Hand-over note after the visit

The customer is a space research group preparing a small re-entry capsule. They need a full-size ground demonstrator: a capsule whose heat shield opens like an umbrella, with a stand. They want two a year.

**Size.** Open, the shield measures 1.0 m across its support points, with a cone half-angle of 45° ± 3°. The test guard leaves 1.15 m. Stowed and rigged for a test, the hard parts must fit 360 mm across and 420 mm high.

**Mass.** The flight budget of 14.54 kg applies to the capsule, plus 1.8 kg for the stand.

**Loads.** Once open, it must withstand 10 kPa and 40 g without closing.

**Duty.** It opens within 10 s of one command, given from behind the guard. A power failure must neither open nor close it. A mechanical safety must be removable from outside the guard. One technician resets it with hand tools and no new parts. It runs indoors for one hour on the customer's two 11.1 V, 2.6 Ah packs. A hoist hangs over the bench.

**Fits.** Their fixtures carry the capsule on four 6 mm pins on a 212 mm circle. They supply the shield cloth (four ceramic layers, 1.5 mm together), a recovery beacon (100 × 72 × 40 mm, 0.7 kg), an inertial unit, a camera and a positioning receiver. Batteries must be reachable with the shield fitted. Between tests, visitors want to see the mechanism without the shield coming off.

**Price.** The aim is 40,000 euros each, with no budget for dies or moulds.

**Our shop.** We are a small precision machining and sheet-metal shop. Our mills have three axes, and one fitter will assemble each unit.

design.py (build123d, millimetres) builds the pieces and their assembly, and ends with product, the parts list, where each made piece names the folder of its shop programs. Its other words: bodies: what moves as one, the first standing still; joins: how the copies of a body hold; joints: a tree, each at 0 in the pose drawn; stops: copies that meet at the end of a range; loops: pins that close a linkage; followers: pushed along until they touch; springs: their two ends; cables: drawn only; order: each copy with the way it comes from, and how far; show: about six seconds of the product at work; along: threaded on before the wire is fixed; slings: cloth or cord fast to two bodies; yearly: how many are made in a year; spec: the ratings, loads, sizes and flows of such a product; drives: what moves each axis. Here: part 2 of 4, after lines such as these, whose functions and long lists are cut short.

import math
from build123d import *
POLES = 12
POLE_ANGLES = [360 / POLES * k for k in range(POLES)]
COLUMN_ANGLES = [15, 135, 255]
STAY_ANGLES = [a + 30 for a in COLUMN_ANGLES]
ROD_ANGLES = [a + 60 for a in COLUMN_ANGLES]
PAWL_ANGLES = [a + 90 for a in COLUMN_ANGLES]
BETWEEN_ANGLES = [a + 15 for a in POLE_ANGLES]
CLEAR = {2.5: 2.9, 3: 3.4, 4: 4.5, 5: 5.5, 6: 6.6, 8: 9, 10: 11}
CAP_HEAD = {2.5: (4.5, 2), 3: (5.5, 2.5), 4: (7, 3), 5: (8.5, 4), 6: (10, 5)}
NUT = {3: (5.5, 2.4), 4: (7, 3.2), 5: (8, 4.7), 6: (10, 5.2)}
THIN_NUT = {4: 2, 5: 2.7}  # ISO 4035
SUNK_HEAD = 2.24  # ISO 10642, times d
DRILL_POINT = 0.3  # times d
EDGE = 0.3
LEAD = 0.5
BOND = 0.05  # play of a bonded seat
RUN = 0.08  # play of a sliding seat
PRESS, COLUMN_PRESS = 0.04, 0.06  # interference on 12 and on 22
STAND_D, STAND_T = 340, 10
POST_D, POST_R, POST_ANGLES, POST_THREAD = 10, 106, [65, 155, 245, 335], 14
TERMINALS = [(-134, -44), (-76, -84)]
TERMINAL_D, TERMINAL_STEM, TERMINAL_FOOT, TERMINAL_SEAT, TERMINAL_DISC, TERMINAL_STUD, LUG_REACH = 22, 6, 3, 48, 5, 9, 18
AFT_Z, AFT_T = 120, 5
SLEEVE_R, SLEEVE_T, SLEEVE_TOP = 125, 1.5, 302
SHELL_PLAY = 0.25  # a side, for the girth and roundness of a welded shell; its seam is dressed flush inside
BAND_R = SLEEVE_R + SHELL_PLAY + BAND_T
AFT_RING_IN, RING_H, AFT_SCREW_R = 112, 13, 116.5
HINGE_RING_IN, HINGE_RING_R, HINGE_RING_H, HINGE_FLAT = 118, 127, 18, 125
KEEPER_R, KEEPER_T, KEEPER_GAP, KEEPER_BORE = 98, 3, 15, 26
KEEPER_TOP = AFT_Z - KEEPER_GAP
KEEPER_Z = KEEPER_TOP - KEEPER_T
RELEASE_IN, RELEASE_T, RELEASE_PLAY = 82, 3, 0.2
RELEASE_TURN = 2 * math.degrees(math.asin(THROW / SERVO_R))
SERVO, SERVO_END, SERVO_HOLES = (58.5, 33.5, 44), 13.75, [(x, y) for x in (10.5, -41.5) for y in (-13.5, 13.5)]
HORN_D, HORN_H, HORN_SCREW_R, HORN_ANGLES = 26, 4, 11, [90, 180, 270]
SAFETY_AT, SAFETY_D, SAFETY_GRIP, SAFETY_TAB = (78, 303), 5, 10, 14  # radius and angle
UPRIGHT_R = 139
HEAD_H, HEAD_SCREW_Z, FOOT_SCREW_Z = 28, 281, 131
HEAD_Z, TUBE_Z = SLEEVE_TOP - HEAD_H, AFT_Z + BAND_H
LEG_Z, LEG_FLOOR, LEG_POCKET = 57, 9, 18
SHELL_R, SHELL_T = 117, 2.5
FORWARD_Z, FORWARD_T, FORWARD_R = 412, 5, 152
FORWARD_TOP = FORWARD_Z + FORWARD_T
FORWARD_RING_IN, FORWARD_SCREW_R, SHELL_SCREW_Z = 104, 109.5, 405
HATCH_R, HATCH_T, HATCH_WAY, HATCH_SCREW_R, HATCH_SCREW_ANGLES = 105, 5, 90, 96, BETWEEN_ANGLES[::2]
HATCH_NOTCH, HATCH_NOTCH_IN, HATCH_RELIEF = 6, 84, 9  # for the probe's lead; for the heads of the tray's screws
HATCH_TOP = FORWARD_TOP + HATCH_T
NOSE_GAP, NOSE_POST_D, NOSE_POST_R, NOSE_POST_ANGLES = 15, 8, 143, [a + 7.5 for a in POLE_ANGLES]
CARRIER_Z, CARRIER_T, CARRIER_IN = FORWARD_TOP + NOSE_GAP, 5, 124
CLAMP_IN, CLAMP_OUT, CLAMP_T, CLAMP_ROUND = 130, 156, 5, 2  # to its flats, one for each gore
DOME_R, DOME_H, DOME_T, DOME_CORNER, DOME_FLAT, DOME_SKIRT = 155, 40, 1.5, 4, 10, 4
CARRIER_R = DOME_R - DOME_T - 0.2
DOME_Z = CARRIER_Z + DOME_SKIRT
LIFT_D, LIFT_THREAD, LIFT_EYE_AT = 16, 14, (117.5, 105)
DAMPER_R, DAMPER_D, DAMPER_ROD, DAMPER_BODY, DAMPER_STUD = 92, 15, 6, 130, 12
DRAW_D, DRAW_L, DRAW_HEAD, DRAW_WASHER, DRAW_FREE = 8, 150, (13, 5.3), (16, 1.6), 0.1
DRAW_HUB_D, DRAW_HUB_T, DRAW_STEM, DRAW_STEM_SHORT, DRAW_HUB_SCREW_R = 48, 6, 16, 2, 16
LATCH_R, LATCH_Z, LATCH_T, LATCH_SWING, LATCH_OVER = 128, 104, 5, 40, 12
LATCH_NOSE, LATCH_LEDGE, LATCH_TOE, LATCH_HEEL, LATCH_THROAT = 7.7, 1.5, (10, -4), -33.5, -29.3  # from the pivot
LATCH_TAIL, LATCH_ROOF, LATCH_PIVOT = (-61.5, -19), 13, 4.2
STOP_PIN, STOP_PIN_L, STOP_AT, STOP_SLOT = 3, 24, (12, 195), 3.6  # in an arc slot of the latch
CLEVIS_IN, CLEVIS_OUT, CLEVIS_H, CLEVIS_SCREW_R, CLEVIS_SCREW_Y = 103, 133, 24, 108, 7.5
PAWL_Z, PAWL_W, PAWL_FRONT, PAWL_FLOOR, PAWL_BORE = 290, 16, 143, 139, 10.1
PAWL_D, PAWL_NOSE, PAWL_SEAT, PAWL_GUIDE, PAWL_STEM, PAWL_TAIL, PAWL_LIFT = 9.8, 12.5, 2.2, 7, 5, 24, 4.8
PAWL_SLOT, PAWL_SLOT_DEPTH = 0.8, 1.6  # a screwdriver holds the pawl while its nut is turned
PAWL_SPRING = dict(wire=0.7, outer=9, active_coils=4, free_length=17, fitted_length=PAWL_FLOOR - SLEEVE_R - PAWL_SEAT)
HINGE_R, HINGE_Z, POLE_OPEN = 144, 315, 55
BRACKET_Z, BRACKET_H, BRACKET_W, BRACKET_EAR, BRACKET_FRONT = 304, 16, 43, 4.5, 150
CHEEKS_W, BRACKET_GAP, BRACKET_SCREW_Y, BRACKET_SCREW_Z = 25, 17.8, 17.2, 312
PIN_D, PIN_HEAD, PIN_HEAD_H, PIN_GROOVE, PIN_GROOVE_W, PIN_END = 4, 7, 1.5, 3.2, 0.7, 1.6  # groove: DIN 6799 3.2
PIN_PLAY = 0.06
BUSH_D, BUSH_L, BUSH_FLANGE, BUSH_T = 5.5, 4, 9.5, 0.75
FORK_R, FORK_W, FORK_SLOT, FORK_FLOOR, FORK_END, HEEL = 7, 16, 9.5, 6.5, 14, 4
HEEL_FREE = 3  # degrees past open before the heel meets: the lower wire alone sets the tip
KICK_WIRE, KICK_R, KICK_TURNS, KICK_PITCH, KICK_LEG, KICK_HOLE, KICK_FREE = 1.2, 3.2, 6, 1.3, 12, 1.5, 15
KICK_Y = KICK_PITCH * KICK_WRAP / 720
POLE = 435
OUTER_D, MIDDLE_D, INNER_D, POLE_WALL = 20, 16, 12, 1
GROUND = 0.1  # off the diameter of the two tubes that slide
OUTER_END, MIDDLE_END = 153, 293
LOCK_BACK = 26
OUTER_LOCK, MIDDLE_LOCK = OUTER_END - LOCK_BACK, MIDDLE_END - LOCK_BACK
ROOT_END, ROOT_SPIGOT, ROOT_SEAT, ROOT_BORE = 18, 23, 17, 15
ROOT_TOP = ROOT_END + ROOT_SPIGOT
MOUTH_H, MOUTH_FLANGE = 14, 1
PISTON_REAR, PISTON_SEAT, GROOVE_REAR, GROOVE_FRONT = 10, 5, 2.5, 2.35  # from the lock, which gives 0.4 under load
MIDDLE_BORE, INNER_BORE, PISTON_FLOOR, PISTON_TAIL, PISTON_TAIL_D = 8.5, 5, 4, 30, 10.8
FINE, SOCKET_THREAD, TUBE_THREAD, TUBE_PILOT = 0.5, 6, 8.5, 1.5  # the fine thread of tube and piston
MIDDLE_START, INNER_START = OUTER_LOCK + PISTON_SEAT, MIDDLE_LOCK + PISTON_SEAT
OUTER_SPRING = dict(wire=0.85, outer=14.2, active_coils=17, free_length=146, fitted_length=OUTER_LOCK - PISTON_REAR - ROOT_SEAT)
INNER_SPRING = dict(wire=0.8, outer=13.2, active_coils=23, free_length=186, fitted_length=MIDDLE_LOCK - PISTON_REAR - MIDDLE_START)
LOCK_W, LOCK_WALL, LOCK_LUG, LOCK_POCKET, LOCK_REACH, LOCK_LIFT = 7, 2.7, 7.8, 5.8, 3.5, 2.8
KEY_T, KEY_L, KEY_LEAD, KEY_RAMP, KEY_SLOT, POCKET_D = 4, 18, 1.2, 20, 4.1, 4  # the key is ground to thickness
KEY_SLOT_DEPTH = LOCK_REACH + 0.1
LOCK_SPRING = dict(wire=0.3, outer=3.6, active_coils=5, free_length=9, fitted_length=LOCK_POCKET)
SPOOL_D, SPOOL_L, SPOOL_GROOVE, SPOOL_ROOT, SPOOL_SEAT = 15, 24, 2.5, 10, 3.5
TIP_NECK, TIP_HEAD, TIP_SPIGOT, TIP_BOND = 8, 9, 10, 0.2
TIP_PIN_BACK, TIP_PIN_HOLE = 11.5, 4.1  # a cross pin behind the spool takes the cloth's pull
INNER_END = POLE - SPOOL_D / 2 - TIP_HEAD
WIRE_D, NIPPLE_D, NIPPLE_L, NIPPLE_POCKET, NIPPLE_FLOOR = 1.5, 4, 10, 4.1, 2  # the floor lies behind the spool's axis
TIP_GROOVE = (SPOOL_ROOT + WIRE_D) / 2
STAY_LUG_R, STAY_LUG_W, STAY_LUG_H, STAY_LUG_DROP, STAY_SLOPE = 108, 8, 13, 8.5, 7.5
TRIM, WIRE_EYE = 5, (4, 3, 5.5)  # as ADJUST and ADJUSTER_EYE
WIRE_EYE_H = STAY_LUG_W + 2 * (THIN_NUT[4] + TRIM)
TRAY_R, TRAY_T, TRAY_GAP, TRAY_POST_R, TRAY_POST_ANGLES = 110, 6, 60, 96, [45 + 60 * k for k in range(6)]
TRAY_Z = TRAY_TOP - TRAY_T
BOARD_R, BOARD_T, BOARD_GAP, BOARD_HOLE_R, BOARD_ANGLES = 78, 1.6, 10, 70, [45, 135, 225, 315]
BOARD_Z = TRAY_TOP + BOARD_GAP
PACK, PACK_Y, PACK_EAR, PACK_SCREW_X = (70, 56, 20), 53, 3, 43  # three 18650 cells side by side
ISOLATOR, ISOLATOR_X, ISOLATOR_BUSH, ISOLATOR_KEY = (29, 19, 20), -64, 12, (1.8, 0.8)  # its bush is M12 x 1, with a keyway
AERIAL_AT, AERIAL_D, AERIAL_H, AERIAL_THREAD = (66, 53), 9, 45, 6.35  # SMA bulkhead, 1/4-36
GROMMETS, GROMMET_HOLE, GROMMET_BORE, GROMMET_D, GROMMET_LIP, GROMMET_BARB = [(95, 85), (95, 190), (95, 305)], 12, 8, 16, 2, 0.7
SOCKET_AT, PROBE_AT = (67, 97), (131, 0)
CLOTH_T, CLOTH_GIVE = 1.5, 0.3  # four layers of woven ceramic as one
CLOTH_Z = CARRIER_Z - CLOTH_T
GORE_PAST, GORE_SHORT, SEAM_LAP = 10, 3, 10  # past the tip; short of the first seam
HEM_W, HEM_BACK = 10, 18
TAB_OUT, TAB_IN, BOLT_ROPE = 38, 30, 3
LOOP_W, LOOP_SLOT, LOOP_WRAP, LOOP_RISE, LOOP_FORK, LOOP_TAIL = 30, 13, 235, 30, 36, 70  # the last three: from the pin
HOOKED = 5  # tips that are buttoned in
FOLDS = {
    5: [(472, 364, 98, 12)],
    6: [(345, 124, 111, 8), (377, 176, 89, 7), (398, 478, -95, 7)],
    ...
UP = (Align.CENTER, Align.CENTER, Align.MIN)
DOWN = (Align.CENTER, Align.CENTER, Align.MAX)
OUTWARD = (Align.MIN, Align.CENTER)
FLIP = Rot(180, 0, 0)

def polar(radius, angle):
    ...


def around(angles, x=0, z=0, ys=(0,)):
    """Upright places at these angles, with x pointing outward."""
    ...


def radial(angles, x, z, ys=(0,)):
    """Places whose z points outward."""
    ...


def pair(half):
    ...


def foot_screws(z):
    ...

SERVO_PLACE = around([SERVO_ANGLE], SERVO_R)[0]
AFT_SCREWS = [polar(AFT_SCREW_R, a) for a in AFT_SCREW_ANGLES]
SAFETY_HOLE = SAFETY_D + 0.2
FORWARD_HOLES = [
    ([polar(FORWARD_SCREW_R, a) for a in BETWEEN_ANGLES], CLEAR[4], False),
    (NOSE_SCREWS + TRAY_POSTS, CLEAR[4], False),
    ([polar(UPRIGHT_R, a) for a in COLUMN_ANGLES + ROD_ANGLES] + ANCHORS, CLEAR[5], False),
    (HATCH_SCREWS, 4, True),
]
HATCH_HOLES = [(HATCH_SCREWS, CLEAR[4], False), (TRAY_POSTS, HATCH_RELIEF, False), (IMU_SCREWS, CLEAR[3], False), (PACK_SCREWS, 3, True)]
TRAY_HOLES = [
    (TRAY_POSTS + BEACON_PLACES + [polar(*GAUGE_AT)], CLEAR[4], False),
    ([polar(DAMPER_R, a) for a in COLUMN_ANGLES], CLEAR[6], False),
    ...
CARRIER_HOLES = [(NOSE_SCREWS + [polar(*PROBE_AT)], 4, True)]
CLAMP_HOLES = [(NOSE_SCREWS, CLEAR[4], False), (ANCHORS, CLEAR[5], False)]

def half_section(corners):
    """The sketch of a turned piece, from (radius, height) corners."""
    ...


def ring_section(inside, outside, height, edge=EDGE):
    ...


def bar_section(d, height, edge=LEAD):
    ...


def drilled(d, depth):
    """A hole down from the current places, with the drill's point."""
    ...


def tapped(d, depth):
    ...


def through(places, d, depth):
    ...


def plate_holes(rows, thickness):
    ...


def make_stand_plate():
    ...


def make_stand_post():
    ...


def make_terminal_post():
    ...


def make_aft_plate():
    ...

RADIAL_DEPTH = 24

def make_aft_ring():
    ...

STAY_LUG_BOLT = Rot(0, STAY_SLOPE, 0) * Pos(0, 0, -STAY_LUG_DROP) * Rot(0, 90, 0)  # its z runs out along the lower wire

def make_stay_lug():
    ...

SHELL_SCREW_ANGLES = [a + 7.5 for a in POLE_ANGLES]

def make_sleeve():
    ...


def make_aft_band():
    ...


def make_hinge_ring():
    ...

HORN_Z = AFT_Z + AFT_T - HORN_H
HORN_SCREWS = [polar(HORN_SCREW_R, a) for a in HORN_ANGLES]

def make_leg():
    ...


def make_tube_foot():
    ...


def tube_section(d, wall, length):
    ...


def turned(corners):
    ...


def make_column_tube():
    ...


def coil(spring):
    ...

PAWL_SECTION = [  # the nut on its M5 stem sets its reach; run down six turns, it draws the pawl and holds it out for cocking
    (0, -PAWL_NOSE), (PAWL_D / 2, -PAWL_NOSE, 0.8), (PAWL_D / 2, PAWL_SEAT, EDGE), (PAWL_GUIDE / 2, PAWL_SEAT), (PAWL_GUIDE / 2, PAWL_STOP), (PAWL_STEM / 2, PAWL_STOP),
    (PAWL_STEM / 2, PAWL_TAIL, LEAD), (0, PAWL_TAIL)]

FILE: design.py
def make_pawl():
    with BuildPart() as pawl:
        revolve(half_section(PAWL_SECTION), Axis.Z)
        with Locations((0, 0, PAWL_TAIL)):
            Box(PAWL_SLOT, PAWL_D, PAWL_SLOT_DEPTH, align=DOWN, mode=Mode.SUBTRACT)
    return pawl.part


def make_pawl_spring():
    return coil(PAWL_SPRING)


def latch_outline():
    """Shut, about its pivot. The rod's end swings it shut by the toe; then the nose lies over the rod's head, and the heel on the release ring."""
    (x, y), (toe, tread), heel = LATCH_TAIL, LATCH_TOE, KEEPER_TOP + RELEASE_T - LATCH_Z
    play = math.degrees((STOP_SLOT - STOP_PIN) / 2 / STOP_AT[0])
    jaws = [(toe, tread - 2.5), (toe, tread), (4, tread), (5.5, LATCH_LEDGE), (LATCH_NOSE, LATCH_LEDGE), (6, 5)]
    back = [(0, 7.5), (-10, 10), (LATCH_HEEL, heel + 2.5), (LATCH_HEEL, heel), (LATCH_THROAT, heel)]
    tail = [(LATCH_THROAT, -9), (x, y), (x + 3, y - 7), (-6, -11)]
    with BuildSketch() as outline:
        Polygon(*jaws, *back, *tail, align=None)
        for corner in back[:2] + tail:
            fillet(outline.vertices().sort_by_distance((*corner, 0))[0], 3)
        with BuildLine() as way_of_pin:
            CenterArc((0, 0), STOP_AT[0], STOP_AT[1] - LATCH_SWING + play, LATCH_SWING + LATCH_OVER - 2 * play)
        SlotArc(way_of_pin.edge(), STOP_SLOT, mode=Mode.SUBTRACT)
    return outline.sketch


def make_latch():
    with BuildPart() as latch:
        extrude(latch_outline(), LATCH_T)
        Hole(LATCH_PIVOT / 2)
    return latch.part


CLEVIS_SLOT, CLEVIS_THREAD = LATCH_T + 0.4, 9
CLEVIS_ROOF = AFT_Z - LATCH_Z - LATCH_ROOF
CLEVIS_STOP = Pos(0, -CHEEKS_W / 2, LATCH_Z - AFT_Z) * Rot(90, 0, 0) * Pos(*polar(*STOP_AT))
CLEVIS_HOLES = [(CLEVIS_SCREW_R - LATCH_R, y) for y in pair(CLEVIS_SCREW_Y)]


def make_clevis():
    with BuildPart() as clevis:
        with Locations((CLEVIS_IN - LATCH_R, 0, 0)):
            Box(CLEVIS_OUT - CLEVIS_IN, CHEEKS_W, CLEVIS_H, align=(Align.MIN, Align.CENTER, Align.MAX))
        with Locations((0, 0, -CLEVIS_ROOF)):
            Box(2 * CHEEKS_W, CLEVIS_SLOT, CLEVIS_H, align=DOWN, mode=Mode.SUBTRACT)
        through([Pos(0, -CHEEKS_W / 2, LATCH_Z - AFT_Z) * Rot(90, 0, 0)], PIN_D, CHEEKS_W)
        through([CLEVIS_STOP], STOP_PIN - 0.02, CHEEKS_W)
        with Locations(*CLEVIS_HOLES):
            tapped(4, CLEVIS_THREAD)
    return clevis.part


# ---------------------------------------------------------------- hinges

BRACKET_WEB, BRACKET_CHAMFER = FORK_R + 0.05, 2
BRACKET_HOLES = [(y, BRACKET_SCREW_Z - HINGE_Z) for y in pair(BRACKET_SCREW_Y)]


def make_hinge_bracket():
    back, low = HINGE_FLAT - HINGE_R, BRACKET_Z - HINGE_Z
    corner = (Align.MIN, Align.CENTER, Align.MIN)
    with BuildPart() as bracket:
        with Locations((back, 0, low)):
            Box(BRACKET_EAR, BRACKET_W, BRACKET_H, align=corner)
            Box(BRACKET_FRONT - HINGE_FLAT, CHEEKS_W, BRACKET_H, align=corner)
        chamfer(bracket.edges().filter_by(Axis.Y).group_by(Axis.X)[-1], BRACKET_CHAMFER)
        with Locations((-BRACKET_WEB, 0, low)):  # the web stops the root at both ends of its swing
            Box(CHEEKS_W, BRACKET_GAP, BRACKET_H, align=corner, mode=Mode.SUBTRACT)
        through([Pos(0, -CHEEKS_W / 2, 0) * Rot(90, 0, 0)], PIN_D, CHEEKS_W)
        through([Pos(0, y, z) * Rot(0, 90, 0) for y, z in BRACKET_HOLES], CLEAR[3], -back)
        through(radial([0], 0, KICK_R, [-KICK_Y]), KICK_HOLE, -back)
    return bracket.part


PIN_GRIP = CHEEKS_W + 0.1
PIN_R = (PIN_D - PIN_PLAY) / 2
PIN_SECTION = [
    (0, -PIN_GRIP - PIN_GROOVE_W - PIN_END), (PIN_R, -PIN_GRIP - PIN_GROOVE_W - PIN_END, EDGE), (PIN_R, -PIN_GRIP - PIN_GROOVE_W), (PIN_GROOVE / 2, -PIN_GRIP - PIN_GROOVE_W),
    (PIN_GROOVE / 2, -PIN_GRIP), (PIN_R, -PIN_GRIP), (PIN_R, 0), (PIN_HEAD / 2, 0), (PIN_HEAD / 2, PIN_HEAD_H, EDGE), (0, PIN_HEAD_H)]


def make_hinge_pin():
    return turned(PIN_SECTION)


ROOT_SHANK = OUTER_D - 2 * POLE_WALL - BOND
ROOT_SECTION = [  # the spigot's rim stops the piston
    (0, -FORK_R - 2), (OUTER_D / 2, -FORK_R - 2), (OUTER_D / 2, ROOT_END), (ROOT_SHANK / 2, ROOT_END), (ROOT_SHANK / 2, ROOT_TOP, EDGE), (0, ROOT_TOP)]


def fork_outline():
    """Side view of the root's fork: x toward the body, y along the pole. Its flank is the stowed stop, its heel backs up the lower wire."""
    touch = Vector(*polar(FORK_R, -POLE_OPEN - HEEL_FREE))
    heel = touch + Vector(*polar(HEEL, -POLE_OPEN - HEEL_FREE - 90))
    with BuildSketch() as outline:
        with BuildLine():
            Polyline((-FORK_R, 0), (-FORK_R, FORK_END), (FORK_R, FORK_END), (FORK_R, 0))
            RadiusArc((FORK_R, 0), touch, FORK_R)
            Line(touch, heel)
            TangentArc((-FORK_R, 0), heel, tangent=(0, -1))
        make_face()
    return outline.sketch


def make_pole_root():
    with BuildPart() as root:
        extrude(Plane.XZ * fork_outline(), FORK_W / 2, both=True)
        with Locations((0, 0, FORK_END)):
            Cylinder(OUTER_D / 2, ROOT_TOP - FORK_END, align=UP)
        revolve(half_section(ROOT_SECTION), Axis.Z, mode=Mode.INTERSECT)
        with Locations((0, 0, ROOT_TOP)):  # the spring's cup
            CounterSinkHole(ROOT_BORE / 2, ROOT_BORE / 2 + LEAD, ROOT_TOP - ROOT_SEAT, 90)
        with Locations((0, 0, FORK_FLOOR)):
            Box(OUTER_D, FORK_SLOT, OUTER_D, align=DOWN, mode=Mode.SUBTRACT)
        through([Pos(0, -FORK_W / 2, 0) * Rot(90, 0, 0)], BUSH_D, FORK_W)
        with Locations(Pos(-KICK_R, KICK_Y, FORK_FLOOR) * FLIP):
            drilled(KICK_HOLE, KICK_LEG + 1 - FORK_FLOOR)
    return root.part


def make_kick_spring():
    """Torsion spring about the hinge pin, its coils drawn as a ring: one leg in the bracket, the other in the root."""
    with BuildPart() as spring:
        with BuildSketch(Plane.XZ):
            Circle(KICK_R + KICK_WIRE / 2)
            Circle(KICK_R - KICK_WIRE / 2, mode=Mode.SUBTRACT)
        extrude(amount=KICK_Y + KICK_WIRE / 2, both=True)
        with Locations(Pos(0, -KICK_Y, KICK_R) * Rot(0, -90, 0), Rot(0, 180 - POLE_OPEN, 0) * Pos(-KICK_R, KICK_Y, 0)):
            Cylinder(KICK_WIRE / 2 - 0.02, KICK_LEG, align=UP)
    return spring.part


# ---------------------------------------------------------------- telescopes; x points to the pole's underside

# diameter, start, end, and place of the key's slot
OUTER_TUBE = (OUTER_D, ROOT_END, OUTER_END - MOUTH_FLANGE, OUTER_LOCK)
MIDDLE_TUBE = (MIDDLE_D, MIDDLE_START, MIDDLE_END - MOUTH_FLANGE, MIDDLE_LOCK)
INNER_TUBE = (INNER_D, INNER_START, INNER_END, None)


def cross_slot(floor, z, width):
    """A slot across the upper side, its floor this far from the axis."""
    with Locations((-floor, 0, z)):
        Box(OUTER_D, 2 * OUTER_D, width, align=(Align.MAX, Align.CENTER, Align.CENTER), mode=Mode.SUBTRACT)


def runner_section(d, length, off=GROUND):
    """A tube that slides: ground outside, with a pilot that seats in its piston ahead of the thread."""
    bore, pilot, outside = d / 2 - POLE_WALL, (d - FINE) / 2 - 0.05, (d - off) / 2
    return [(bore, 0), (pilot, 0), (pilot, TUBE_PILOT - EDGE), (outside, TUBE_PILOT), (outside, length), (bore, length)]


def pole_tube(d, start, end, lock):
    with BuildPart() as piece:
        revolve(half_section(tube_section(d, POLE_WALL, end - start) if d == OUTER_D else runner_section(d, end - start)), Axis.Z)
        if lock:
            cross_slot(d / 2 - KEY_SLOT_DEPTH, lock - start, KEY_SLOT)
    return piece.part


def make_outer_tube():
    return pole_tube(*OUTER_TUBE)


def make_middle_tube():
    return pole_tube(*MIDDLE_TUBE)


def make_inner_tube():
    return pole_tube(*INNER_TUBE)


def mouth_section(d, runner):
    """Bush in the mouth of a tube; its rear end is the pull-out stop."""
    seat, bore = d / 2 - POLE_WALL - BOND / 2, runner / 2
    return [(bore, -MOUTH_H), (seat, -MOUTH_H, 0.2), (seat, -MOUTH_FLANGE), (d / 2, -MOUTH_FLANGE), (d / 2, 0, EDGE), (bore, 0, EDGE)]


PISTON_FRONT = LOCK_BACK - MOUTH_H


def piston_section(d, runner, bore, tail=0):
    """Piston on the rear end of a tube, about the groove for the lock key; its front chamfer lifts the key."""
    land, groove, socket, floor = d / 2 - POLE_WALL - RUN / 2, d / 2 - LOCK_REACH - 0.05, (runner - FINE) / 2, PISTON_FLOOR - PISTON_REAR - tail
    rear = [(0, -PISTON_REAR - tail)] + ([(PISTON_TAIL_D / 2, -PISTON_REAR - tail, EDGE), (PISTON_TAIL_D / 2, -PISTON_REAR)] if tail else [])
    return [*rear, (land, -PISTON_REAR, EDGE), (land, -GROOVE_REAR), (groove, -GROOVE_REAR), (groove, GROOVE_FRONT), (land, GROOVE_FRONT),
            (land, PISTON_FRONT - 1.5), (land - LEAD, PISTON_FRONT), (socket, PISTON_FRONT), (socket, PISTON_SEAT), (bore / 2, PISTON_SEAT),
            (bore / 2, floor), (0, floor - DRILL_POINT * bore)]


def piston(section, runner):
    with BuildPart() as piece:
        revolve(half_section(section), Axis.Z)
        through([(0, 0, PISTON_FRONT)], runner, SOCKET_THREAD)
    return piece.part


OUTER_MOUTH_SECTION, MIDDLE_MOUTH_SECTION = mouth_section(OUTER_D, MIDDLE_D), mouth_section(MIDDLE_D, INNER_D)
MIDDLE_PISTON_SECTION, INNER_PISTON_SECTION = piston_section(OUTER_D, MIDDLE_D, MIDDLE_BORE), piston_section(MIDDLE_D, INNER_D, INNER_BORE, PISTON_TAIL)


def make_outer_mouth():
    return turned(OUTER_MOUTH_SECTION)


def make_middle_mouth():
    return turned(MIDDLE_MOUTH_SECTION)


def make_middle_piston():
    return piston(MIDDLE_PISTON_SECTION, MIDDLE_D)


def make_inner_piston():
    return piston(INNER_PISTON_SECTION, INNER_D)


def lock_outline(d):
    """A ring with an oval bore and a lug: pressing the lug lifts the key on the other side."""
    with BuildSketch() as outline:
        with Locations((LOCK_LIFT / 4, 0)):
            SlotCenterToCenter(LOCK_LIFT / 2, d + 2 * LOCK_WALL)
        Rectangle(d / 2 + LOCK_LUG, LOCK_W, align=(Align.MIN, Align.CENTER))
        fillet([v for v in outline.vertices() if LOCK_LIFT < v.X < d / 2 + LOCK_LUG - 1], 3.2)
        with Locations((LOCK_LIFT / 2, 0)):
            SlotOverall(d + LOCK_LIFT, d + 0.2, mode=Mode.SUBTRACT)
    return outline.sketch


def lock_ring(d):
    with BuildPart() as ring:
        extrude(lock_outline(d), LOCK_W / 2, both=True)
        cross_slot(d / 2 - LOCK_REACH, 0, KEY_SLOT)
        with Locations(*radial([180], d / 2 + LOCK_WALL, 0)):
            drilled(POCKET_D, d + LOCK_WALL + LOCK_POCKET)
    return ring.part


def make_outer_lock():
    return lock_ring(OUTER_D)


def make_middle_lock():
    return lock_ring(MIDDLE_D)


def key_outline():
    with BuildSketch() as outline:
        with Locations((0, LOCK_REACH - MIDDLE_D / 2)):
            Circle(MIDDLE_D / 2 + LOCK_WALL)
        Rectangle(KEY_L, KEY_L, align=(Align.CENTER, Align.MIN), mode=Mode.INTERSECT)
    return outline.sketch


def make_lock_key():
    """It lies across the tube's slot and the piston's groove; the piston meets its lead-in first."""
    with BuildPart() as key:
        extrude(key_outline(), KEY_T)
        ramp = KEY_LEAD / math.tan(math.radians(KEY_RAMP))
        chamfer(key.edges().group_by(Axis.Z)[-1].sort_by(Axis.Y)[0], KEY_LEAD, ramp, reference=key.faces().sort_by(Axis.Z)[-1])
    return key.part


def make_lock_spring():
    return coil(LOCK_SPRING)


def make_outer_spring():
    return coil(OUTER_SPRING)


def make_inner_spring():
    return coil(INNER_SPRING)


TIP_SHANK, TIP_END = INNER_D - 2 * POLE_WALL - TIP_BOND, POLE - SPOOL_SEAT - INNER_END
TIP_PLUG_SECTION = [
    (0, -TIP_SPIGOT), (TIP_SHANK / 2, -TIP_SPIGOT, EDGE), (TIP_SHANK / 2, 0), (INNER_D / 2, 0), (INNER_D / 2, TIP_HEAD - 0.2, LEAD),
    ((TIP_NECK - BOND) / 2, TIP_HEAD - 0.2), ((TIP_NECK - BOND) / 2, TIP_END, EDGE), (0, TIP_END)]
TIP_PLUG_HOLE = radial([90], INNER_D / 2, POLE - TIP_PIN_BACK - INNER_END)
SPOOL_HALF = [(SPOOL_ROOT / 2, SPOOL_GROOVE / 2), (SPOOL_D / 2, SPOOL_GROOVE / 2), (SPOOL_D / 2, SPOOL_L / 2, LEAD), (0, SPOOL_L / 2)]
NIPPLE_DEPTH, SPOOL_THREAD = SPOOL_D / 2 + NIPPLE_FLOOR, SPOOL_L / 2 - 1
TIP_GRIP = LOOP_W / 2 + 0.1
TIP_PIN_HALF = [
    (PIN_D / 2, TIP_GRIP), (PIN_GROOVE / 2, TIP_GRIP), (PIN_GROOVE / 2, TIP_GRIP + PIN_GROOVE_W), (PIN_D / 2, TIP_GRIP + PIN_GROOVE_W),
    (PIN_D / 2, TIP_GRIP + PIN_GROOVE_W + PIN_END, LEAD), (0, TIP_GRIP + PIN_GROOVE_W + PIN_END)]
SPOOL_SECTION, TIP_PIN_SECTION = ([(r, -z, *edge) for r, z, *edge in half[::-1]] + half for half in (SPOOL_HALF, TIP_PIN_HALF))


def make_tip_plug():
    with BuildPart() as plug:
        revolve(half_section(TIP_PLUG_SECTION), Axis.Z)
        through(TIP_PLUG_HOLE, TIP_PIN_HOLE, INNER_D)
    return plug.part


def make_tip_pin():
    return turned(TIP_PIN_SECTION)


def make_tip_spool():
    """The stay lies round its groove, with its nipple in the pocket; the cloth's edge lies on its ends."""
    with BuildPart() as spool:
        revolve(half_section(SPOOL_SECTION), Axis.Z)
        through(radial([270], SPOOL_D / 2, 0), TIP_NECK, SPOOL_D / 2 - SPOOL_SEAT)
        through(radial([90], SPOOL_D / 2, 0), NIPPLE_POCKET, NIPPLE_DEPTH)
        with Locations((0, 0, SPOOL_L / 2)):
            tapped(3, SPOOL_THREAD)
    return spool.part


# ---------------------------------------------------------------- inner body and nose

FORWARD_RING_SECTION = ring_section(FORWARD_RING_IN, SHELL_R - SHELL_T - SHELL_PLAY, RING_H, LEAD)
FORWARD_RING_SCREWS = radial(SHELL_SCREW_ANGLES, SHELL_R, SHELL_SCREW_Z - FORWARD_Z + RING_H)


def make_forward_ring():
    with BuildPart() as ring:
        revolve(half_section(FORWARD_RING_SECTION), Axis.Z)
        through(around(BETWEEN_ANGLES, FORWARD_SCREW_R, RING_H), 4, RING_H)
        through(FORWARD_RING_SCREWS, 3, RADIAL_DEPTH)
    return ring.part


def make_forward_plate():
    with BuildPart() as plate:
        extrude(annulus(HATCH_WAY, FORWARD_R), FORWARD_T)
        plate_holes(FORWARD_HOLES, FORWARD_T)
    return plate.part


def hatch_outline():
    width, depth = ISOLATOR_KEY
    with BuildSketch() as outline:
        Circle(HATCH_R)
        with Locations(*around([PROBE_AT[1]], HATCH_NOTCH_IN)):
            SlotOverall(HATCH_R, HATCH_NOTCH, align=OUTWARD, mode=Mode.SUBTRACT)
        with Locations((ISOLATOR_X, 0)):
            Circle(ISOLATOR_BUSH / 2 + 0.1, mode=Mode.SUBTRACT)
        with Locations((ISOLATOR_X + ISOLATOR_BUSH / 2 - depth, 0)):  # the key that keeps the switch from turning
            Rectangle(2 * depth, width, align=OUTWARD)
    return outline.sketch


def make_hatch():
    with BuildPart() as hatch:
        extrude(hatch_outline(), HATCH_T)
        plate_holes(HATCH_HOLES, HATCH_T)
        with Locations(FLIP):
            CounterSinkHole(CLEAR[6] / 2, SUNK_HEAD * 6 / 2, HATCH_T, 90)
    return hatch.part


LIFT_H = DOME_Z + DOME_H - HATCH_TOP
LIFT_SECTION = bar_section(LIFT_D, LIFT_H)


def make_lifting_post():
    with BuildPart() as post:
        revolve(half_section(LIFT_SECTION), Axis.Z)
        with Locations(Pos(0, 0, LIFT_H), FLIP):
            tapped(6, LIFT_THREAD)
    return post.part


def tray_outline():
    with BuildSketch() as outline:
        Circle(TRAY_R)
    return outline.sketch


def make_tray():
    with BuildPart() as tray:
        extrude(tray_outline(), TRAY_T)
        plate_holes(TRAY_HOLES, TRAY_T)
    return tray.part


BOARD_HOLE = 3.2
# Sockets on the board, where its leads end
BOARD_SOCKETS = {
    "pack 1": (62, 22), "probe": (62, 0), "pack 2": (62, -22), "inertial": (-62, 22), "gauge": (-62, 0), "beacon": (-62, -22),
    "power": (18, 58), "signals": (-10, 58), "receiver": (22, -60)}


def make_board():
    with BuildPart() as board:
        Cylinder(BOARD_R, BOARD_T, align=UP)
        through(around(BOARD_ANGLES, BOARD_HOLE_R, BOARD_T), BOARD_HOLE, BOARD_T)
    return board.part


def make_nose_carrier():
    with BuildPart() as carrier:
        extrude(annulus(CARRIER_IN, CARRIER_R), CARRIER_T)
        plate_holes(CARRIER_HOLES, CARRIER_T)
    return carrier.part


def annulus(inside, outside):
    with BuildSketch() as outline:
        Circle(outside)
        Circle(inside, mode=Mode.SUBTRACT)
    return outline.sketch


def clamp_outline():
    with BuildSketch() as outline:
        RegularPolygon(CLAMP_OUT, POLES, major_radius=False)
        RegularPolygon(CLAMP_IN, POLES, major_radius=False, mode=Mode.SUBTRACT)
    return outline.sketch


def make_clamp_ring():
    with BuildPart() as ring:
        extrude(clamp_outline(), CLAMP_T)
        fillet(ring.faces().sort_by(Axis.Z)[-1].outer_wire().edges(), CLAMP_ROUND)
        plate_holes(CLAMP_HOLES, CLAMP_T)
    return ring.part


NOSE_POST_H = CLOTH_Z - CLAMP_T - FORWARD_TOP
NOSE_POST_SECTION = ring_section(CLEAR[4] / 2, NOSE_POST_D / 2, NOSE_POST_H)


def make_nose_post():
    return turned(NOSE_POST_SECTION)


def dome_line(grown):
    """The dome's inside, grown by this much, with z = 0 at the top of its skirt: centre, crown, corner and skirt."""
    corner_x = DOME_R - DOME_T - DOME_CORNER
    sphere = ((corner_x - DOME_FLAT) ** 2 + DOME_H ** 2 - DOME_CORNER ** 2) / (2 * (DOME_H - DOME_CORNER))
    slope = math.degrees(math.atan2(sphere - DOME_H, corner_x - DOME_FLAT))
    crown = [Vector(DOME_FLAT, DOME_H - sphere) + Vector(*polar(sphere + grown, a)) for a in (90, (90 + slope) / 2, slope)]
    corner = [Vector(corner_x, 0) + Vector(*polar(DOME_CORNER + grown, a)) for a in (slope, slope / 2, 0)]
    return Vector(0, DOME_H + grown), crown, corner, corner[-1] - Vector(0, DOME_SKIRT)


def make_nose_dome():
    inside, outside = dome_line(0), dome_line(DOME_T)
    with BuildPart() as dome:
        with BuildSketch(Plane.XZ):
            with BuildLine():
                for centre, crown, corner, rim in (inside, outside):
                    Line(centre, crown[0])
                    ThreePointArc(*crown)
                    ThreePointArc(*corner)
                    Line(corner[-1], rim)
                Line(inside[0], outside[0])
                Line(inside[-1], outside[-1])
            make_face()
        revolve(axis=Axis.Z)
        Hole(CLEAR[6] / 2)
    return dome.part


# ---------------------------------------------------------------- cloth

# A seam runs straight from a corner of the clamp ring over the spool of a tip; the gore is the flat between two seams
HALF_SECTOR = math.radians(180 / POLES)
CONE = math.radians(45)
RIDGE = math.tan(HALF_SECTOR) * math.sin(CONE)  # how the cloth falls away beside a seam
TIP = Vector(HINGE_R, HINGE_Z) + Vector(*polar(POLE, POLE_OPEN - 90))
GORE_ROOT = CLAMP_OUT - CLAMP_ROUND * (1 - math.tan(CONE / 2))  # where the planes of gore and tab meet
SEAM_ROOT = Vector(GORE_ROOT / math.cos(HALF_SECTOR), CLOTH_Z)
SEAM_LIFT = SPOOL_D / 2 + (SPOOL_L / 2 - LEAD) * RIDGE - CLOTH_GIVE

SEAM_SLOPE = math.atan2(SEAM_ROOT.Y - TIP.Y, TIP.X - SEAM_ROOT.X) - math.asin(SEAM_LIFT / (TIP - SEAM_ROOT).length)
SEAM_L = (TIP - SEAM_ROOT).length + GORE_PAST
GORE_SLOPE = math.atan(math.tan(SEAM_SLOPE) / math.cos(HALF_SECTOR))
GORE_L = SEAM_L * math.sin(SEAM_SLOPE) / math.sin(GORE_SLOPE)
HEM_HALF = (SEAM_ROOT.X + SEAM_L * math.cos(SEAM_SLOPE)) * math.sin(HALF_SECTOR) - HEM_BACK
GORE_START = CLAMP_ROUND * math.tan(GORE_SLOPE / 2)
# The tab, inward from its bend: to the clamp ring's inside, to its hem, and to the nose screw
TAB_TAPER = GORE_ROOT - GORE_START - CLAMP_IN
TAB_L = TAB_TAPER + HEM_W + LEAD
TAB_HOLE = Vector(*polar(NOSE_POST_R, NOSE_POST_ANGLES[0] - BETWEEN_ANGLES[0])) - Vector(GORE_ROOT - GORE_START, 0)


def gore_edge(side, x):
    """A point of the flat pattern, x from its root, on the first (-1) or the second (1) seam, which laps over the next gore."""
    half = (SEAM_ROOT.X + x * math.cos(GORE_SLOPE) / math.cos(HALF_SECTOR)) * math.sin(HALF_SECTOR)
    return Vector(x, side * half + GORE_SHORT + (side > 0) * SEAM_LAP)


def fold_up(folds, steps=6):
    """The sections across a gore, in runs: a flat, a fold, a flat and so on; and where its last flat lies."""
    def section(place, ends):
        return [(place * Pos(end + Vector(0, 0, z))).position for end, z in zip(ends + ends[::-1], (0, 0, CLOTH_T, CLOTH_T))]

    place, seams = Location(), [gore_edge(side, 1) - gore_edge(side, 0) for side in (-1, 1)]
    runs = [[section(place, [gore_edge(side, GORE_START) for side in (-1, 1)])]]
    for first, second, angle, radius in folds:
        ends = [gore_edge(-1, first), gore_edge(1, second)]
        line = (ends[1] - ends[0]).normalized()
        ahead, arc = Vector(line.Y, -line.X), math.radians(abs(angle)) * (radius + CLOTH_T / 2)
        centre = ends[0] - ahead * arc / 2 + Vector(0, 0, radius + CLOTH_T if angle > 0 else -radius)
        turns = [place * Pos(centre) * Location((0, 0, 0), line, -angle * k / steps) * Pos(-centre - ahead * arc * k / steps) for k in range(steps + 1)]
        fold = [section(turn, [end + seam * arc * (k / steps - 0.5) / seam.dot(ahead) for end, seam in zip(ends, seams)]) for k, turn in enumerate(turns)]
        runs[-1].append(fold[0])
        runs, place = runs + [fold, [fold[-1]]], turns[-1]
    runs[-1].append(section(place, [gore_edge(side, GORE_L) for side in (-1, 1)]))
    return runs, place


def gore_tab():
    level = Plane(Rot(0, -math.degrees(GORE_SLOPE), 0) * Pos(-GORE_START, 0, 0))
    with BuildPart() as tab:
        with BuildSketch(Plane.XZ):
            with BuildLine():
                bend = JernArc((GORE_START, CLOTH_T / 2), (-1, 0), CLAMP_ROUND + CLOTH_T / 2, math.degrees(GORE_SLOPE))
                flat = Line(bend @ 1, bend @ 1 + (bend % 1) * TAB_L)
                turn = JernArc(flat @ 1, flat % 1, (BOLT_ROPE + CLOTH_T) / 2, 180)
                Line(turn @ 1, turn @ 1 + (turn % 1) * HEM_W)
            trace(line_width=CLOTH_T)
        extrude(amount=TAB_OUT, both=True)
        with BuildSketch(level):
            Polygon((0, TAB_OUT), (-2 * TAB_L, TAB_OUT), (-2 * TAB_L, TAB_IN), (-TAB_TAPER, TAB_IN), align=None)
            mirror(about=Plane.XZ)
            with Locations(TAB_HOLE):
                Circle(CLEAR[4] / 2)
        extrude(amount=HEM_W, both=True, mode=Mode.SUBTRACT)
    return tab.part


def make_gore(folds=()):
    runs, last = fold_up(folds)
    skin = [Face(Wire.make_polygon(end)) for end in (runs[0][0], runs[-1][-1])]
    for a, b in runs[::2]:
        skin += [Face(Wire.make_polygon([a[k - 1], a[k], b[k], b[k - 1]])) for k in range(4)]
    for fold in runs[1::2]:
        edges = [Edge.make_spline(list(corner), parameters=list(range(len(fold)))) for corner in zip(*fold)]
        skin += [Face.make_surface_from_curves(edges[k - 1], edges[k]) for k in range(4)]
    with BuildPart() as gore:
        add(Solid(Shell(skin)).fix())
        add(gore_tab())
        with BuildSketch(Plane(last * Plane.XZ.location)):  # the hem, turned over outward
            with Locations((GORE_L, 2 * CLOTH_T)):
                Circle(2 * CLOTH_T)
                Circle(CLOTH_T, mode=Mode.SUBTRACT)
                Rectangle(HEM_W, HEM_W, align=(Align.MAX, Align.CENTER), mode=Mode.SUBTRACT)
            with Locations((GORE_L, 3 * CLOTH_T)):
                Rectangle(HEM_W, CLOTH_T, align=(Align.MAX, Align.MIN))
        extrude(amount=HEM_HALF, both=True)
    return gore.part


def make_fifth_gore():
    return make_gore(FOLDS[5])


def make_sixth_gore():
    return make_gore(FOLDS[6])


def make_seventh_gore():
    return make_gore(FOLDS[7])


def make_eighth_gore():
    return make_gore(FOLDS[8])


def make_ninth_gore():
    return make_gore(FOLDS[9])


def make_tenth_gore():
    return make_gore(FOLDS[10])


def make_eleventh_gore():
    return make_gore(FOLDS[11])


def make_twelfth_gore():
    return make_gore(FOLDS[12])


# The loop's middle line, about the pin with x down the seam: lap, kink, strap, wrap, leg, turn, and back under strap, kink and lap
LOOP_PLY, LOOP_BACK = CLOTH_T + BOND, math.radians(LOOP_WRAP - 180)
LOOP_EYE_R, LOOP_TURN_R, LOOP_KINK_R = (PIN_D + CLOTH_T) / 2 + BOND, 1.5 * CLOTH_T, 10
LOOP_TOP = SEAM_LIFT + TIP_PIN_BACK * math.sin(SEAM_SLOPE - math.radians(90 - POLE_OPEN)) - LOOP_W / 2 * RIDGE + CLOTH_GIVE
KINK_CENTRE = Vector(-LOOP_RISE, LOOP_TOP - CLOTH_T / 2 - LOOP_KINK_R)
LOOP_KINK = math.atan2(KINK_CENTRE.Y, LOOP_RISE) + math.asin((LOOP_KINK_R - LOOP_EYE_R) / KINK_CENTRE.length)
LOOP_LAP, LOOP_STRAP = LOOP_TAIL - LOOP_RISE, math.sqrt(KINK_CENTRE.length ** 2 - (LOOP_KINK_R - LOOP_EYE_R) ** 2)
LOOP_LEG = (LOOP_EYE_R * (1 + math.cos(LOOP_BACK)) - LOOP_TURN_R * (1 - math.cos(LOOP_BACK)) - LOOP_PLY) / math.sin(LOOP_BACK)
LOOP_RETURN = LOOP_STRAP - (LOOP_EYE_R + LOOP_TURN_R) * math.sin(LOOP_BACK) - LOOP_LEG * math.cos(LOOP_BACK)
LOOP_RUNS = [  # a straight, then a bend: its radius and angle
    (LOOP_LAP, LOOP_KINK_R, -math.degrees(LOOP_KINK)), (LOOP_STRAP, LOOP_EYE_R, -LOOP_WRAP),
    (LOOP_LEG, LOOP_TURN_R, LOOP_WRAP - 180), (LOOP_RETURN, LOOP_KINK_R - LOOP_PLY, math.degrees(LOOP_KINK))]


def make_tip_loop():
    """Doubled webbing, forked for the pole and the stay. Each eye is stitched shut close behind the pin, too tight to pass a clip."""
    with BuildPart() as loop:
        with BuildSketch(Plane.XZ):
            with BuildLine():
                here, heading = Vector(-LOOP_TAIL, LOOP_TOP - CLOTH_T / 2), Vector(1, 0)
                for length, radius, angle in LOOP_RUNS:
                    straight = Line(here, here + heading * length)
                    bend = JernArc(straight @ 1, heading, radius, angle)
                    here, heading = bend @ 1, bend % 1
                Line(here, here + heading * LOOP_LAP)
            trace(line_width=CLOTH_T)
        extrude(amount=LOOP_W / 2, both=True)
        with Locations((-LOOP_FORK, 0, 0)):
            Box(LOOP_TAIL, LOOP_SLOT, LOOP_TAIL, align=(Align.MIN, Align.CENTER, Align.CENTER), mode=Mode.SUBTRACT)
        with Locations((0, 0, LOOP_TOP - LOOP_PLY + BOND / 2)):
            Box(3 * LOOP_TAIL, LOOP_SLOT, LOOP_TAIL, align=DOWN, mode=Mode.SUBTRACT)
    return loop.part


# ---------------------------------------------------------------- standard parts

def key_socket(top, across, depth):
    with BuildSketch(Plane.XY.offset(top)) as socket:
        RegularPolygon(across / 2, 6, major_radius=False)
    extrude(socket.sketch, -depth, mode=Mode.SUBTRACT)


def hexagon(across, z=0):
    with BuildSketch(Plane.XY.offset(z)) as outline:
        RegularPolygon(across / 2, 6, major_radius=False)
    return outline.sketch


def make_cap_screw(d, length):
    head, key = CAP_HEAD[d]
    with BuildPart() as screw:
        revolve(half_section([(0, -length), (d / 2, -length, d / 8), (d / 2, 0), (head / 2, 0), (head / 2, d, d / 10), (0, d)]), Axis.Z)
        key_socket(d, key, 0.55 * d)
    return screw.part


def make_button_screw(d, length):
    with BuildPart() as screw:
        revolve(half_section([(0, -length), (d / 2, -length, d / 8), (d / 2, 0), (0.95 * d, 0), (0.95 * d, 0.1 * d), (0.75 * d, 0.35 * d), (0.42 * d, 0.55 * d), (0, 0.55 * d)]), Axis.Z)
        key_socket(0.55 * d, (d + 1) / 2, 0.35 * d)
    return screw.part


def make_sunk_screw(d, length):
    head = SUNK_HEAD * d / 2
    with BuildPart() as screw:
        revolve(half_section([(0, -length), (d / 2, -length, d / 8), (d / 2, d / 2 - head), (head, 0), (0, 0)]), Axis.Z)
        key_socket(0, round(0.63 * d), 0.4 * d)
    return screw.part


def make_set_screw(d, length):
    with BuildPart() as screw:
        revolve(half_section([(0, -length), (d / 2, -length, d / 8), (d / 2, 0), (0, 0)]), Axis.Z)
        key_socket(0, d / 2, 0.6 * d)
    return screw.part


def make_hexagon_bolt(d, length, across, height):
    with BuildPart() as bolt:
        revolve(half_section([(0, -length), (d / 2, -length, d / 8), (d / 2, 0), (0, 0)]), Axis.Z)
        extrude(hexagon(across), height)
    return bolt.part


def make_nut(d, across=None, height=None):
    with BuildPart() as nut:
        extrude(hexagon(across or NUT[d][0]), height or NUT[d][1])
        Hole(d / 2)
    return nut.part


def make_standoff(d, length):
    with BuildPart() as standoff:
        extrude(hexagon(NUT[d][0]), length)
        through([Pos(0, 0, length), FLIP], d, min(length / 2, 3 * d))
    return standoff.part


def make_stud_standoff(d, length):
    with BuildPart() as standoff:
        extrude(hexagon(NUT[d][0]), length)
        Cylinder(d / 2, 2 * d, align=DOWN)
        through([(0, 0, length)], d, 2 * d)
    return standoff.part


def make_dowel(d, length):
    return turned(bar_section(d, length, d / 10))


def make_washer(d, outside, height):
    return turned(tube_section(outside, (outside - 1.05 * d) / 2, height))


def make_e_clip():
    with BuildPart() as clip:
        with BuildSketch():
            Circle(3.5)
            Circle(PIN_GROOVE / 2, mode=Mode.SUBTRACT)
            Polygon((0, 0), (4, -3), (4, 3), align=None, mode=Mode.SUBTRACT)
        extrude(amount=0.6)
    return clip.part


def make_hinge_bush():
    return turned([(PIN_D / 2, BUSH_T - BUSH_L), (BUSH_D / 2, BUSH_T - BUSH_L, EDGE), (BUSH_D / 2, 0), (BUSH_FLANGE / 2, 0), (BUSH_FLANGE / 2, BUSH_T), (PIN_D / 2, BUSH_T, 0.2)])


def make_knurled_nut():
    return turned([(2.5, 0), (7, 0), (7, 1.5), (10, 1.5, EDGE), (10, 5, EDGE), (2.5, 5)])


def make_eye_bolt(d, length, ring, wire, rise, collar=None):
    """Its shank points down from z = 0, and its ring stands this high in the xz plane; a collar is (diameter, height)."""
    with BuildPart() as bolt:
        revolve(half_section([(0, -length), (d / 2, -length, d / 8), (d / 2, rise - ring, 0.2), (0, rise - ring)]), Axis.Z)
        if collar:
            Cylinder(collar[0] / 2, collar[1], align=UP)
        with Locations(Pos(0, 0, rise) * Rot(90, 0, -90)):
            Torus(ring, wire / 2)
    return bolt.part


def make_nipple():
    with BuildPart() as nipple:
        revolve(half_section(bar_section(NIPPLE_D, NIPPLE_L, EDGE)), Axis.Z)
        through(radial([0], NIPPLE_D / 2, NIPPLE_FLOOR + TIP_GROOVE), WIRE_D + EDGE, NIPPLE_D)
    return nipple.part


SAFETY_EYE, SAFETY_BALL, EYE_T = 7, 1.2, 1.2


def make_safety_pin():
    """Its sprung ball stands behind the release ring; it is drawn pushed in, as it passes the hole."""
    with BuildPart() as pin:
        revolve(half_section([(0, -SAFETY_GRIP), (SAFETY_D / 2, -SAFETY_GRIP, 1), (SAFETY_D / 2, 0), (4, 0), (4, 2), (0, 2)]), Axis.Z)
        with Locations(((SAFETY_HOLE + PRESS) / 2 - SAFETY_BALL, 0, -KEEPER_T - RELEASE_T - SAFETY_BALL)):
            Sphere(SAFETY_BALL)
        Box(6, 3, SAFETY_EYE + 3, align=UP)
        through([Pos(0, -2, SAFETY_EYE) * Rot(90, 0, 0)], 2.4, 4)
    return pin.part


def make_eye(d, reach):
    """A flat eye for an M<d> screw, with its crimp barrel toward +x."""
    with BuildPart() as eye:
        Cylinder(d, EYE_T, align=UP)
        Box(reach, 3, EYE_T, align=(Align.MIN, Align.CENTER, Align.MIN))
        with Locations((reach, 0, 0)):
            Box(reach - 1.6 * d, 3, 3, align=(Align.MAX, Align.CENTER, Align.MIN))
        Hole(d / 2 + 0.15)
    return eye.part


def make_grommet():
    bore, neck, lip = GROMMET_BORE / 2, GROMMET_HOLE / 2, GROMMET_D / 2
    return turned([(bore, -GROMMET_LIP, LEAD), (neck - LEAD, -GROMMET_LIP), (neck + GROMMET_BARB, 0), (neck, 0), (neck, TRAY_T), (lip, TRAY_T), (lip, TRAY_T + GROMMET_LIP, LEAD), (bore, TRAY_T + GROMMET_LIP, LEAD)])


# ---------------------------------------------------------------- bought units

STRUT_SPAN = TRAY_Z - AFT_Z - AFT_T


def make_strut_body(d, length, rod, stud):
    """Cylinder of a damper or stroke gauge, hanging from its stud."""
    return turned([(rod / 2 + 0.03, -length), (d / 2, -length, 1), (d / 2, 0, 1), (stud / 2, 0), (stud / 2, DAMPER_STUD, LEAD), (0, DAMPER_STUD), (0, -6), (rod / 2 + 0.03, -6)])


def make_strut_rod(length, rod, stud):
    top = STRUT_SPAN - length + 30
    return turned([(0, -DAMPER_STUD), (stud / 2, -DAMPER_STUD, LEAD), (stud / 2, 0), (stud / 2 + 2, 0), (stud / 2 + 2, 5), (rod / 2, 5), (rod / 2, top), (0, top)])


UNIT_THREAD, SERVO_SHAFT = 7, 8


def make_servo_case():
    with BuildPart() as case:
        with Locations((SERVO_END, 0, 0)):
            Box(*SERVO, align=(Align.MAX, Align.CENTER, Align.MIN))
        chamfer(case.edges().filter_by(Axis.Z), 1)
        through([Pos(x, y) * FLIP for x, y in SERVO_HOLES], 2.5, UNIT_THREAD)
        through([FLIP], SERVO_SHAFT + 0.06, UNIT_THREAD)
    return case.part


def make_servo_horn():
    with BuildPart() as horn:
        revolve(half_section([(0, 0), (HORN_D / 2, 0, EDGE), (HORN_D / 2, HORN_H - 0.2), (SERVO_SHAFT / 2, HORN_H - 0.2), (SERVO_SHAFT / 2, HORN_H + UNIT_THREAD), (0, HORN_H + UNIT_THREAD)]), Axis.Z)
        through([Pos(x, y) * FLIP for x, y in HORN_SCREWS], 2.5, HORN_H - 0.2)
    return horn.part


def make_case(size, holes, d, stub=None):
    """A closed case on z = 0, tapped in its base, with a lens (diameter, length) under it if it has one."""
    with BuildPart() as case:
        Box(*size, align=UP)
        fillet(case.edges().filter_by(Axis.Z), 3)
        chamfer(case.edges().group_by(Axis.Z)[-1], 1)
        through([Pos(x, y) * FLIP for x, y in holes], d, UNIT_THREAD)
        if stub:
            Cylinder(stub[0] / 2, stub[1], align=DOWN)
    return case.part


def make_flanged_case(size, screw_x):
    with BuildPart() as case:
        Box(*size, align=UP)
        fillet(case.edges().filter_by(Axis.X).group_by(Axis.Z)[-1], size[2] / 3)
        with BuildSketch():
            SlotCenterToCenter(2 * screw_x, 8)
        extrude(amount=PACK_EAR)
        through([(x, 0, PACK_EAR) for x in pair(screw_x)], CLEAR[3], PACK_EAR)
    return case.part


ISOLATOR_SHAFT, ISOLATOR_KNOB, ISOLATOR_TURN = 6, (10, 4, 12), 90
ISOLATOR_TAG, ISOLATOR_TAGS = (0.8, 6.3, 8), [(x, y) for y in (5.25, -5.25) for x in (-9.5, 0)]


def make_isolator():
    """Its top lies under the panel."""
    width, depth = ISOLATOR_KEY
    with BuildPart() as case:
        Box(*ISOLATOR, align=DOWN)
        Cylinder(ISOLATOR_BUSH / 2, ISOLATOR_BUSH, align=UP)
        through([(0, 0, ISOLATOR_BUSH)], ISOLATOR_SHAFT + 0.06, ISOLATOR_BUSH)
        with Locations((ISOLATOR_BUSH / 2, 0, 0)):
            Box(2 * depth + 0.2, width + 0.2, ISOLATOR_BUSH, align=UP, mode=Mode.SUBTRACT)
        with Locations(*[(x, y, -ISOLATOR[2]) for x, y in ISOLATOR_TAGS]):
            Box(*ISOLATOR_TAG, align=DOWN)
    return case.part


def make_isolator_knob():
    with BuildPart() as knob:
        Cylinder(ISOLATOR_SHAFT / 2, ISOLATOR_BUSH + 1, align=UP)
        with Locations((0, 0, ISOLATOR_BUSH + 1)):
            Box(*ISOLATOR_KNOB, align=UP)
    return knob.part


def make_probe():
    with BuildPart() as probe:
        extrude(hexagon(7), 4)
        Cylinder(2, CARRIER_T, align=DOWN)
    return probe.part


SOCKET_BACK, SOCKET_FRONT, PLUG_L = 12, 11.5, 40


def make_socket():
    """GX16."""
    return turned([
        (0, -SOCKET_BACK), (4.5, -SOCKET_BACK), (4.5, -7.5), (8, -7.5), (8, -2.5), (9.5, -2.5), (9.5, 0), (8, 0), (8, SOCKET_FRONT, EDGE), (6.6, SOCKET_FRONT), (6.6, 1), (0, 1)])


def make_plug():
    return turned([(0, 1), (6.45, 1), (6.45, SOCKET_FRONT), (8, SOCKET_FRONT), (8, 5.5), (9.5, 5.5, EDGE), (9.5, 16, EDGE), (8.5, 16), (8.5, 29), (5.5, PLUG_L), (0, PLUG_L)])


AERIAL_STUD = 8


def make_aerial():
    stud, rod = AERIAL_THREAD / 2, AERIAL_D / 2
    return turned([(0, -AERIAL_STUD), (stud, -AERIAL_STUD, EDGE), (stud, 0), (rod, 0), (rod, 12), (rod - 1, AERIAL_H, 1.5), (0, AERIAL_H)])


# ---------------------------------------------------------------- where the copies stand

HINGES = around(POLE_ANGLES, HINGE_R, HINGE_Z)
POLE_AXES = [h * Rot(0, 180 - POLE_OPEN, 0) for h in HINGES]
COLUMNS, RODS, STAYS = (around(angles, UPRIGHT_R) for angles in (COLUMN_ANGLES, ROD_ANGLES, STAY_ANGLES))
PAWLS = radial(PAWL_ANGLES, SLEEVE_R, PAWL_Z)
PIVOTS = around(ROD_ANGLES, LATCH_R, LATCH_Z)
LATCHES = [p * Rot(90, 0, 0) * Rot(0, 0, LATCH_SWING) * Pos(0, 0, -LATCH_T / 2) for p in PIVOTS]
PINS = [p * Pos(0, -CHEEKS_W / 2, 0) * Rot(90, 0, 0) for p in HINGES + PIVOTS]
BUSHES = [p * Rot(side * 90, 0, 0) * Pos(0, 0, FORK_W / 2) for p in POLE_AXES for side in (1, -1)]
LOCKS = [(p * Pos(0, 0, s), d / 2) for s, d in ((OUTER_LOCK, OUTER_D), (MIDDLE_LOCK, MIDDLE_D)) for p in POLE_AXES]
SPOOLS = [p * Pos(0, 0, POLE) * Rot(90, 0, 0) for p in POLE_AXES]
GORES = [p * Rot(0, math.degrees(GORE_SLOPE), 0) for p in around(BETWEEN_ANGLES, GORE_ROOT, SEAM_ROOT.Y)]
TIP_PINS = [p * Pos(0, -TIP_PIN_BACK, 0) for p in SPOOLS]
TIP_CLIPS = [p * Rot(turn, 0, 0) * Pos(0, 0, TIP_GRIP + 0.05) for p in TIP_PINS for turn in (0, 180)]
# A loop sits on its pin, or hangs under the corner of a gore that is thrown back
LOOPS = [Pos(p.position) * Rot(0, 0, a) * Rot(0, math.degrees(SEAM_SLOPE), 0) for p, a in zip(TIP_PINS[:HOOKED], POLE_ANGLES)] + [
    GORES[k - 1] * fold_up(FOLDS[k])[1] * Pos(gore_edge(-1, GORE_L - GORE_PAST - TIP_PIN_BACK)) * Rot(0, 0, -math.degrees(HALF_SECTOR * math.cos(GORE_SLOPE))) * Pos(0, LOOP_W / 2, -LOOP_TOP)
    for k in range(HOOKED + 1, POLES + 1)]
STAY_LUGS = around(POLE_ANGLES, STAY_LUG_R, AFT_Z)
EYE_AXES = [p * STAY_LUG_BOLT for p in STAY_LUGS]
WIRE_EYES = [p * Pos(0, 0, STAY_LUG_W / 2 + THIN_NUT[4] + TRIM) for p in EYE_AXES]
ISOLATOR_PLACE = Pos(ISOLATOR_X, 0, FORWARD_TOP)
AFT_TOP, BOARD_TOP = AFT_Z + AFT_T, BOARD_Z + BOARD_T
ECCENTRIC = SERVO_PLACE * Pos(0, 0, HORN_Z) * Rot(0, 0, 90 + RELEASE_TURN / 2)
DRAW_BOLT = Pos(0, 0, AFT_Z - DRAW_HUB_T - DRAW_FREE - DRAW_WASHER[1]) * FLIP
SOCKET = Pos(*polar(*SOCKET_AT), KEEPER_TOP) * FLIP
AERIAL = Pos(*polar(*AERIAL_AT), KEEPER_Z) * FLIP
SAFETY = around([SAFETY_AT[1]], SAFETY_AT[0], KEEPER_Z)[0] * FLIP
LUGS = [Pos(x, y, STAND_T + TERMINAL_SEAT) * Rot(0, 0, 60) for x, y in TERMINALS]


def lifted(places, z):
    return [p * Pos(0, 0, z) for p in places]


def standing(centres, z):
    return [Pos(x, y, z) for x, y in centres]


def hanging(places):
    return [p * FLIP for p in places]


if __name__ == "__main__":
    m3x6, m3x8, m3x10 = (make_cap_screw(3, n) for n in (6, 8, 10))
    m4x10, m4x12, m4x16 = (make_cap_screw(4, n) for n in (10, 12, 16))
    m4_nut, m5_nut, m6_nut = (make_nut(d) for d in (4, 5, 6))
    e_clip = make_e_clip()

    def copies(places, piece):
        return [place * piece for place in places]

    assembly = Compound(children=[
        Location() * make_stand_plate(),  # Stand plate-1
        *copies(around(POST_ANGLES, POST_R, STAND_T), make_stand_post()),  # Stand post
        *copies(hanging(around(POST_ANGLES, POST_R)), make_sunk_screw(6, 20)),  # Stand screw
        *copies(standing(TERMINALS, STAND_T), make_terminal_post()),  # Terminal post
        *copies(hanging(standing(TERMINALS, 0)), make_sunk_screw(3, 16)),  # Terminal screw
        *copies(LUGS, make_eye(5, LUG_REACH)),  # Terminal lug
        *copies(lifted(LUGS, EYE_T), make_knurled_nut()),  # Terminal nut
        Pos(0, 0, AFT_Z) * make_aft_plate(),  # Aft plate-1
        Pos(0, 0, AFT_TOP) * make_aft_ring(),  # Aft ring-1
        *copies(hanging(standing(AFT_SCREWS, AFT_Z)), m4x12),  # Aft screw
        *copies(STAY_LUGS, make_stay_lug()),  # Stay lug
        *copies(lifted(STAY_LUGS, AFT_T), m4x10),  # Lug screw
        *copies(WIRE_EYES, make_eye_bolt(4, WIRE_EYE_H, *WIRE_EYE)),  # Wire eye
        *copies([p * Rot(0, 0, 30) for p in lifted(EYE_AXES + hanging(EYE_AXES), STAY_LUG_W / 2)], make_nut(4, height=THIN_NUT[4])),  # Eye nut
        around([LIFT_EYE_AT[1]], LIFT_EYE_AT[0], AFT_Z)[0] * Rot(180, 0, 90) * make_eye_bolt(6, 13, 14, 8, 18, (20, 6)),  # Lifting eye-1
        Pos(0, 0, AFT_Z) * make_sleeve(),  # Sleeve-1
        Pos(0, 0, AFT_Z) * make_aft_band(),  # Aft band-1
        *copies(radial(POLE_ANGLES, BAND_R, FOOT_SCREW_Z), make_button_screw(3, 10)),  # Band screw
        Pos(0, 0, HEAD_Z) * make_hinge_ring(),  # Hinge ring-1
        *copies(lifted(COLUMNS, LEG_Z), make_leg()),  # Leg
        *copies(lifted(RODS + STAYS, AFT_Z), make_tube_foot()),  # Tube foot
        *copies(foot_screws(FOOT_SCREW_Z), m4x16),  # Foot screw
        *copies(lifted(COLUMNS, TUBE_Z), make_column_tube()),  # Column tube
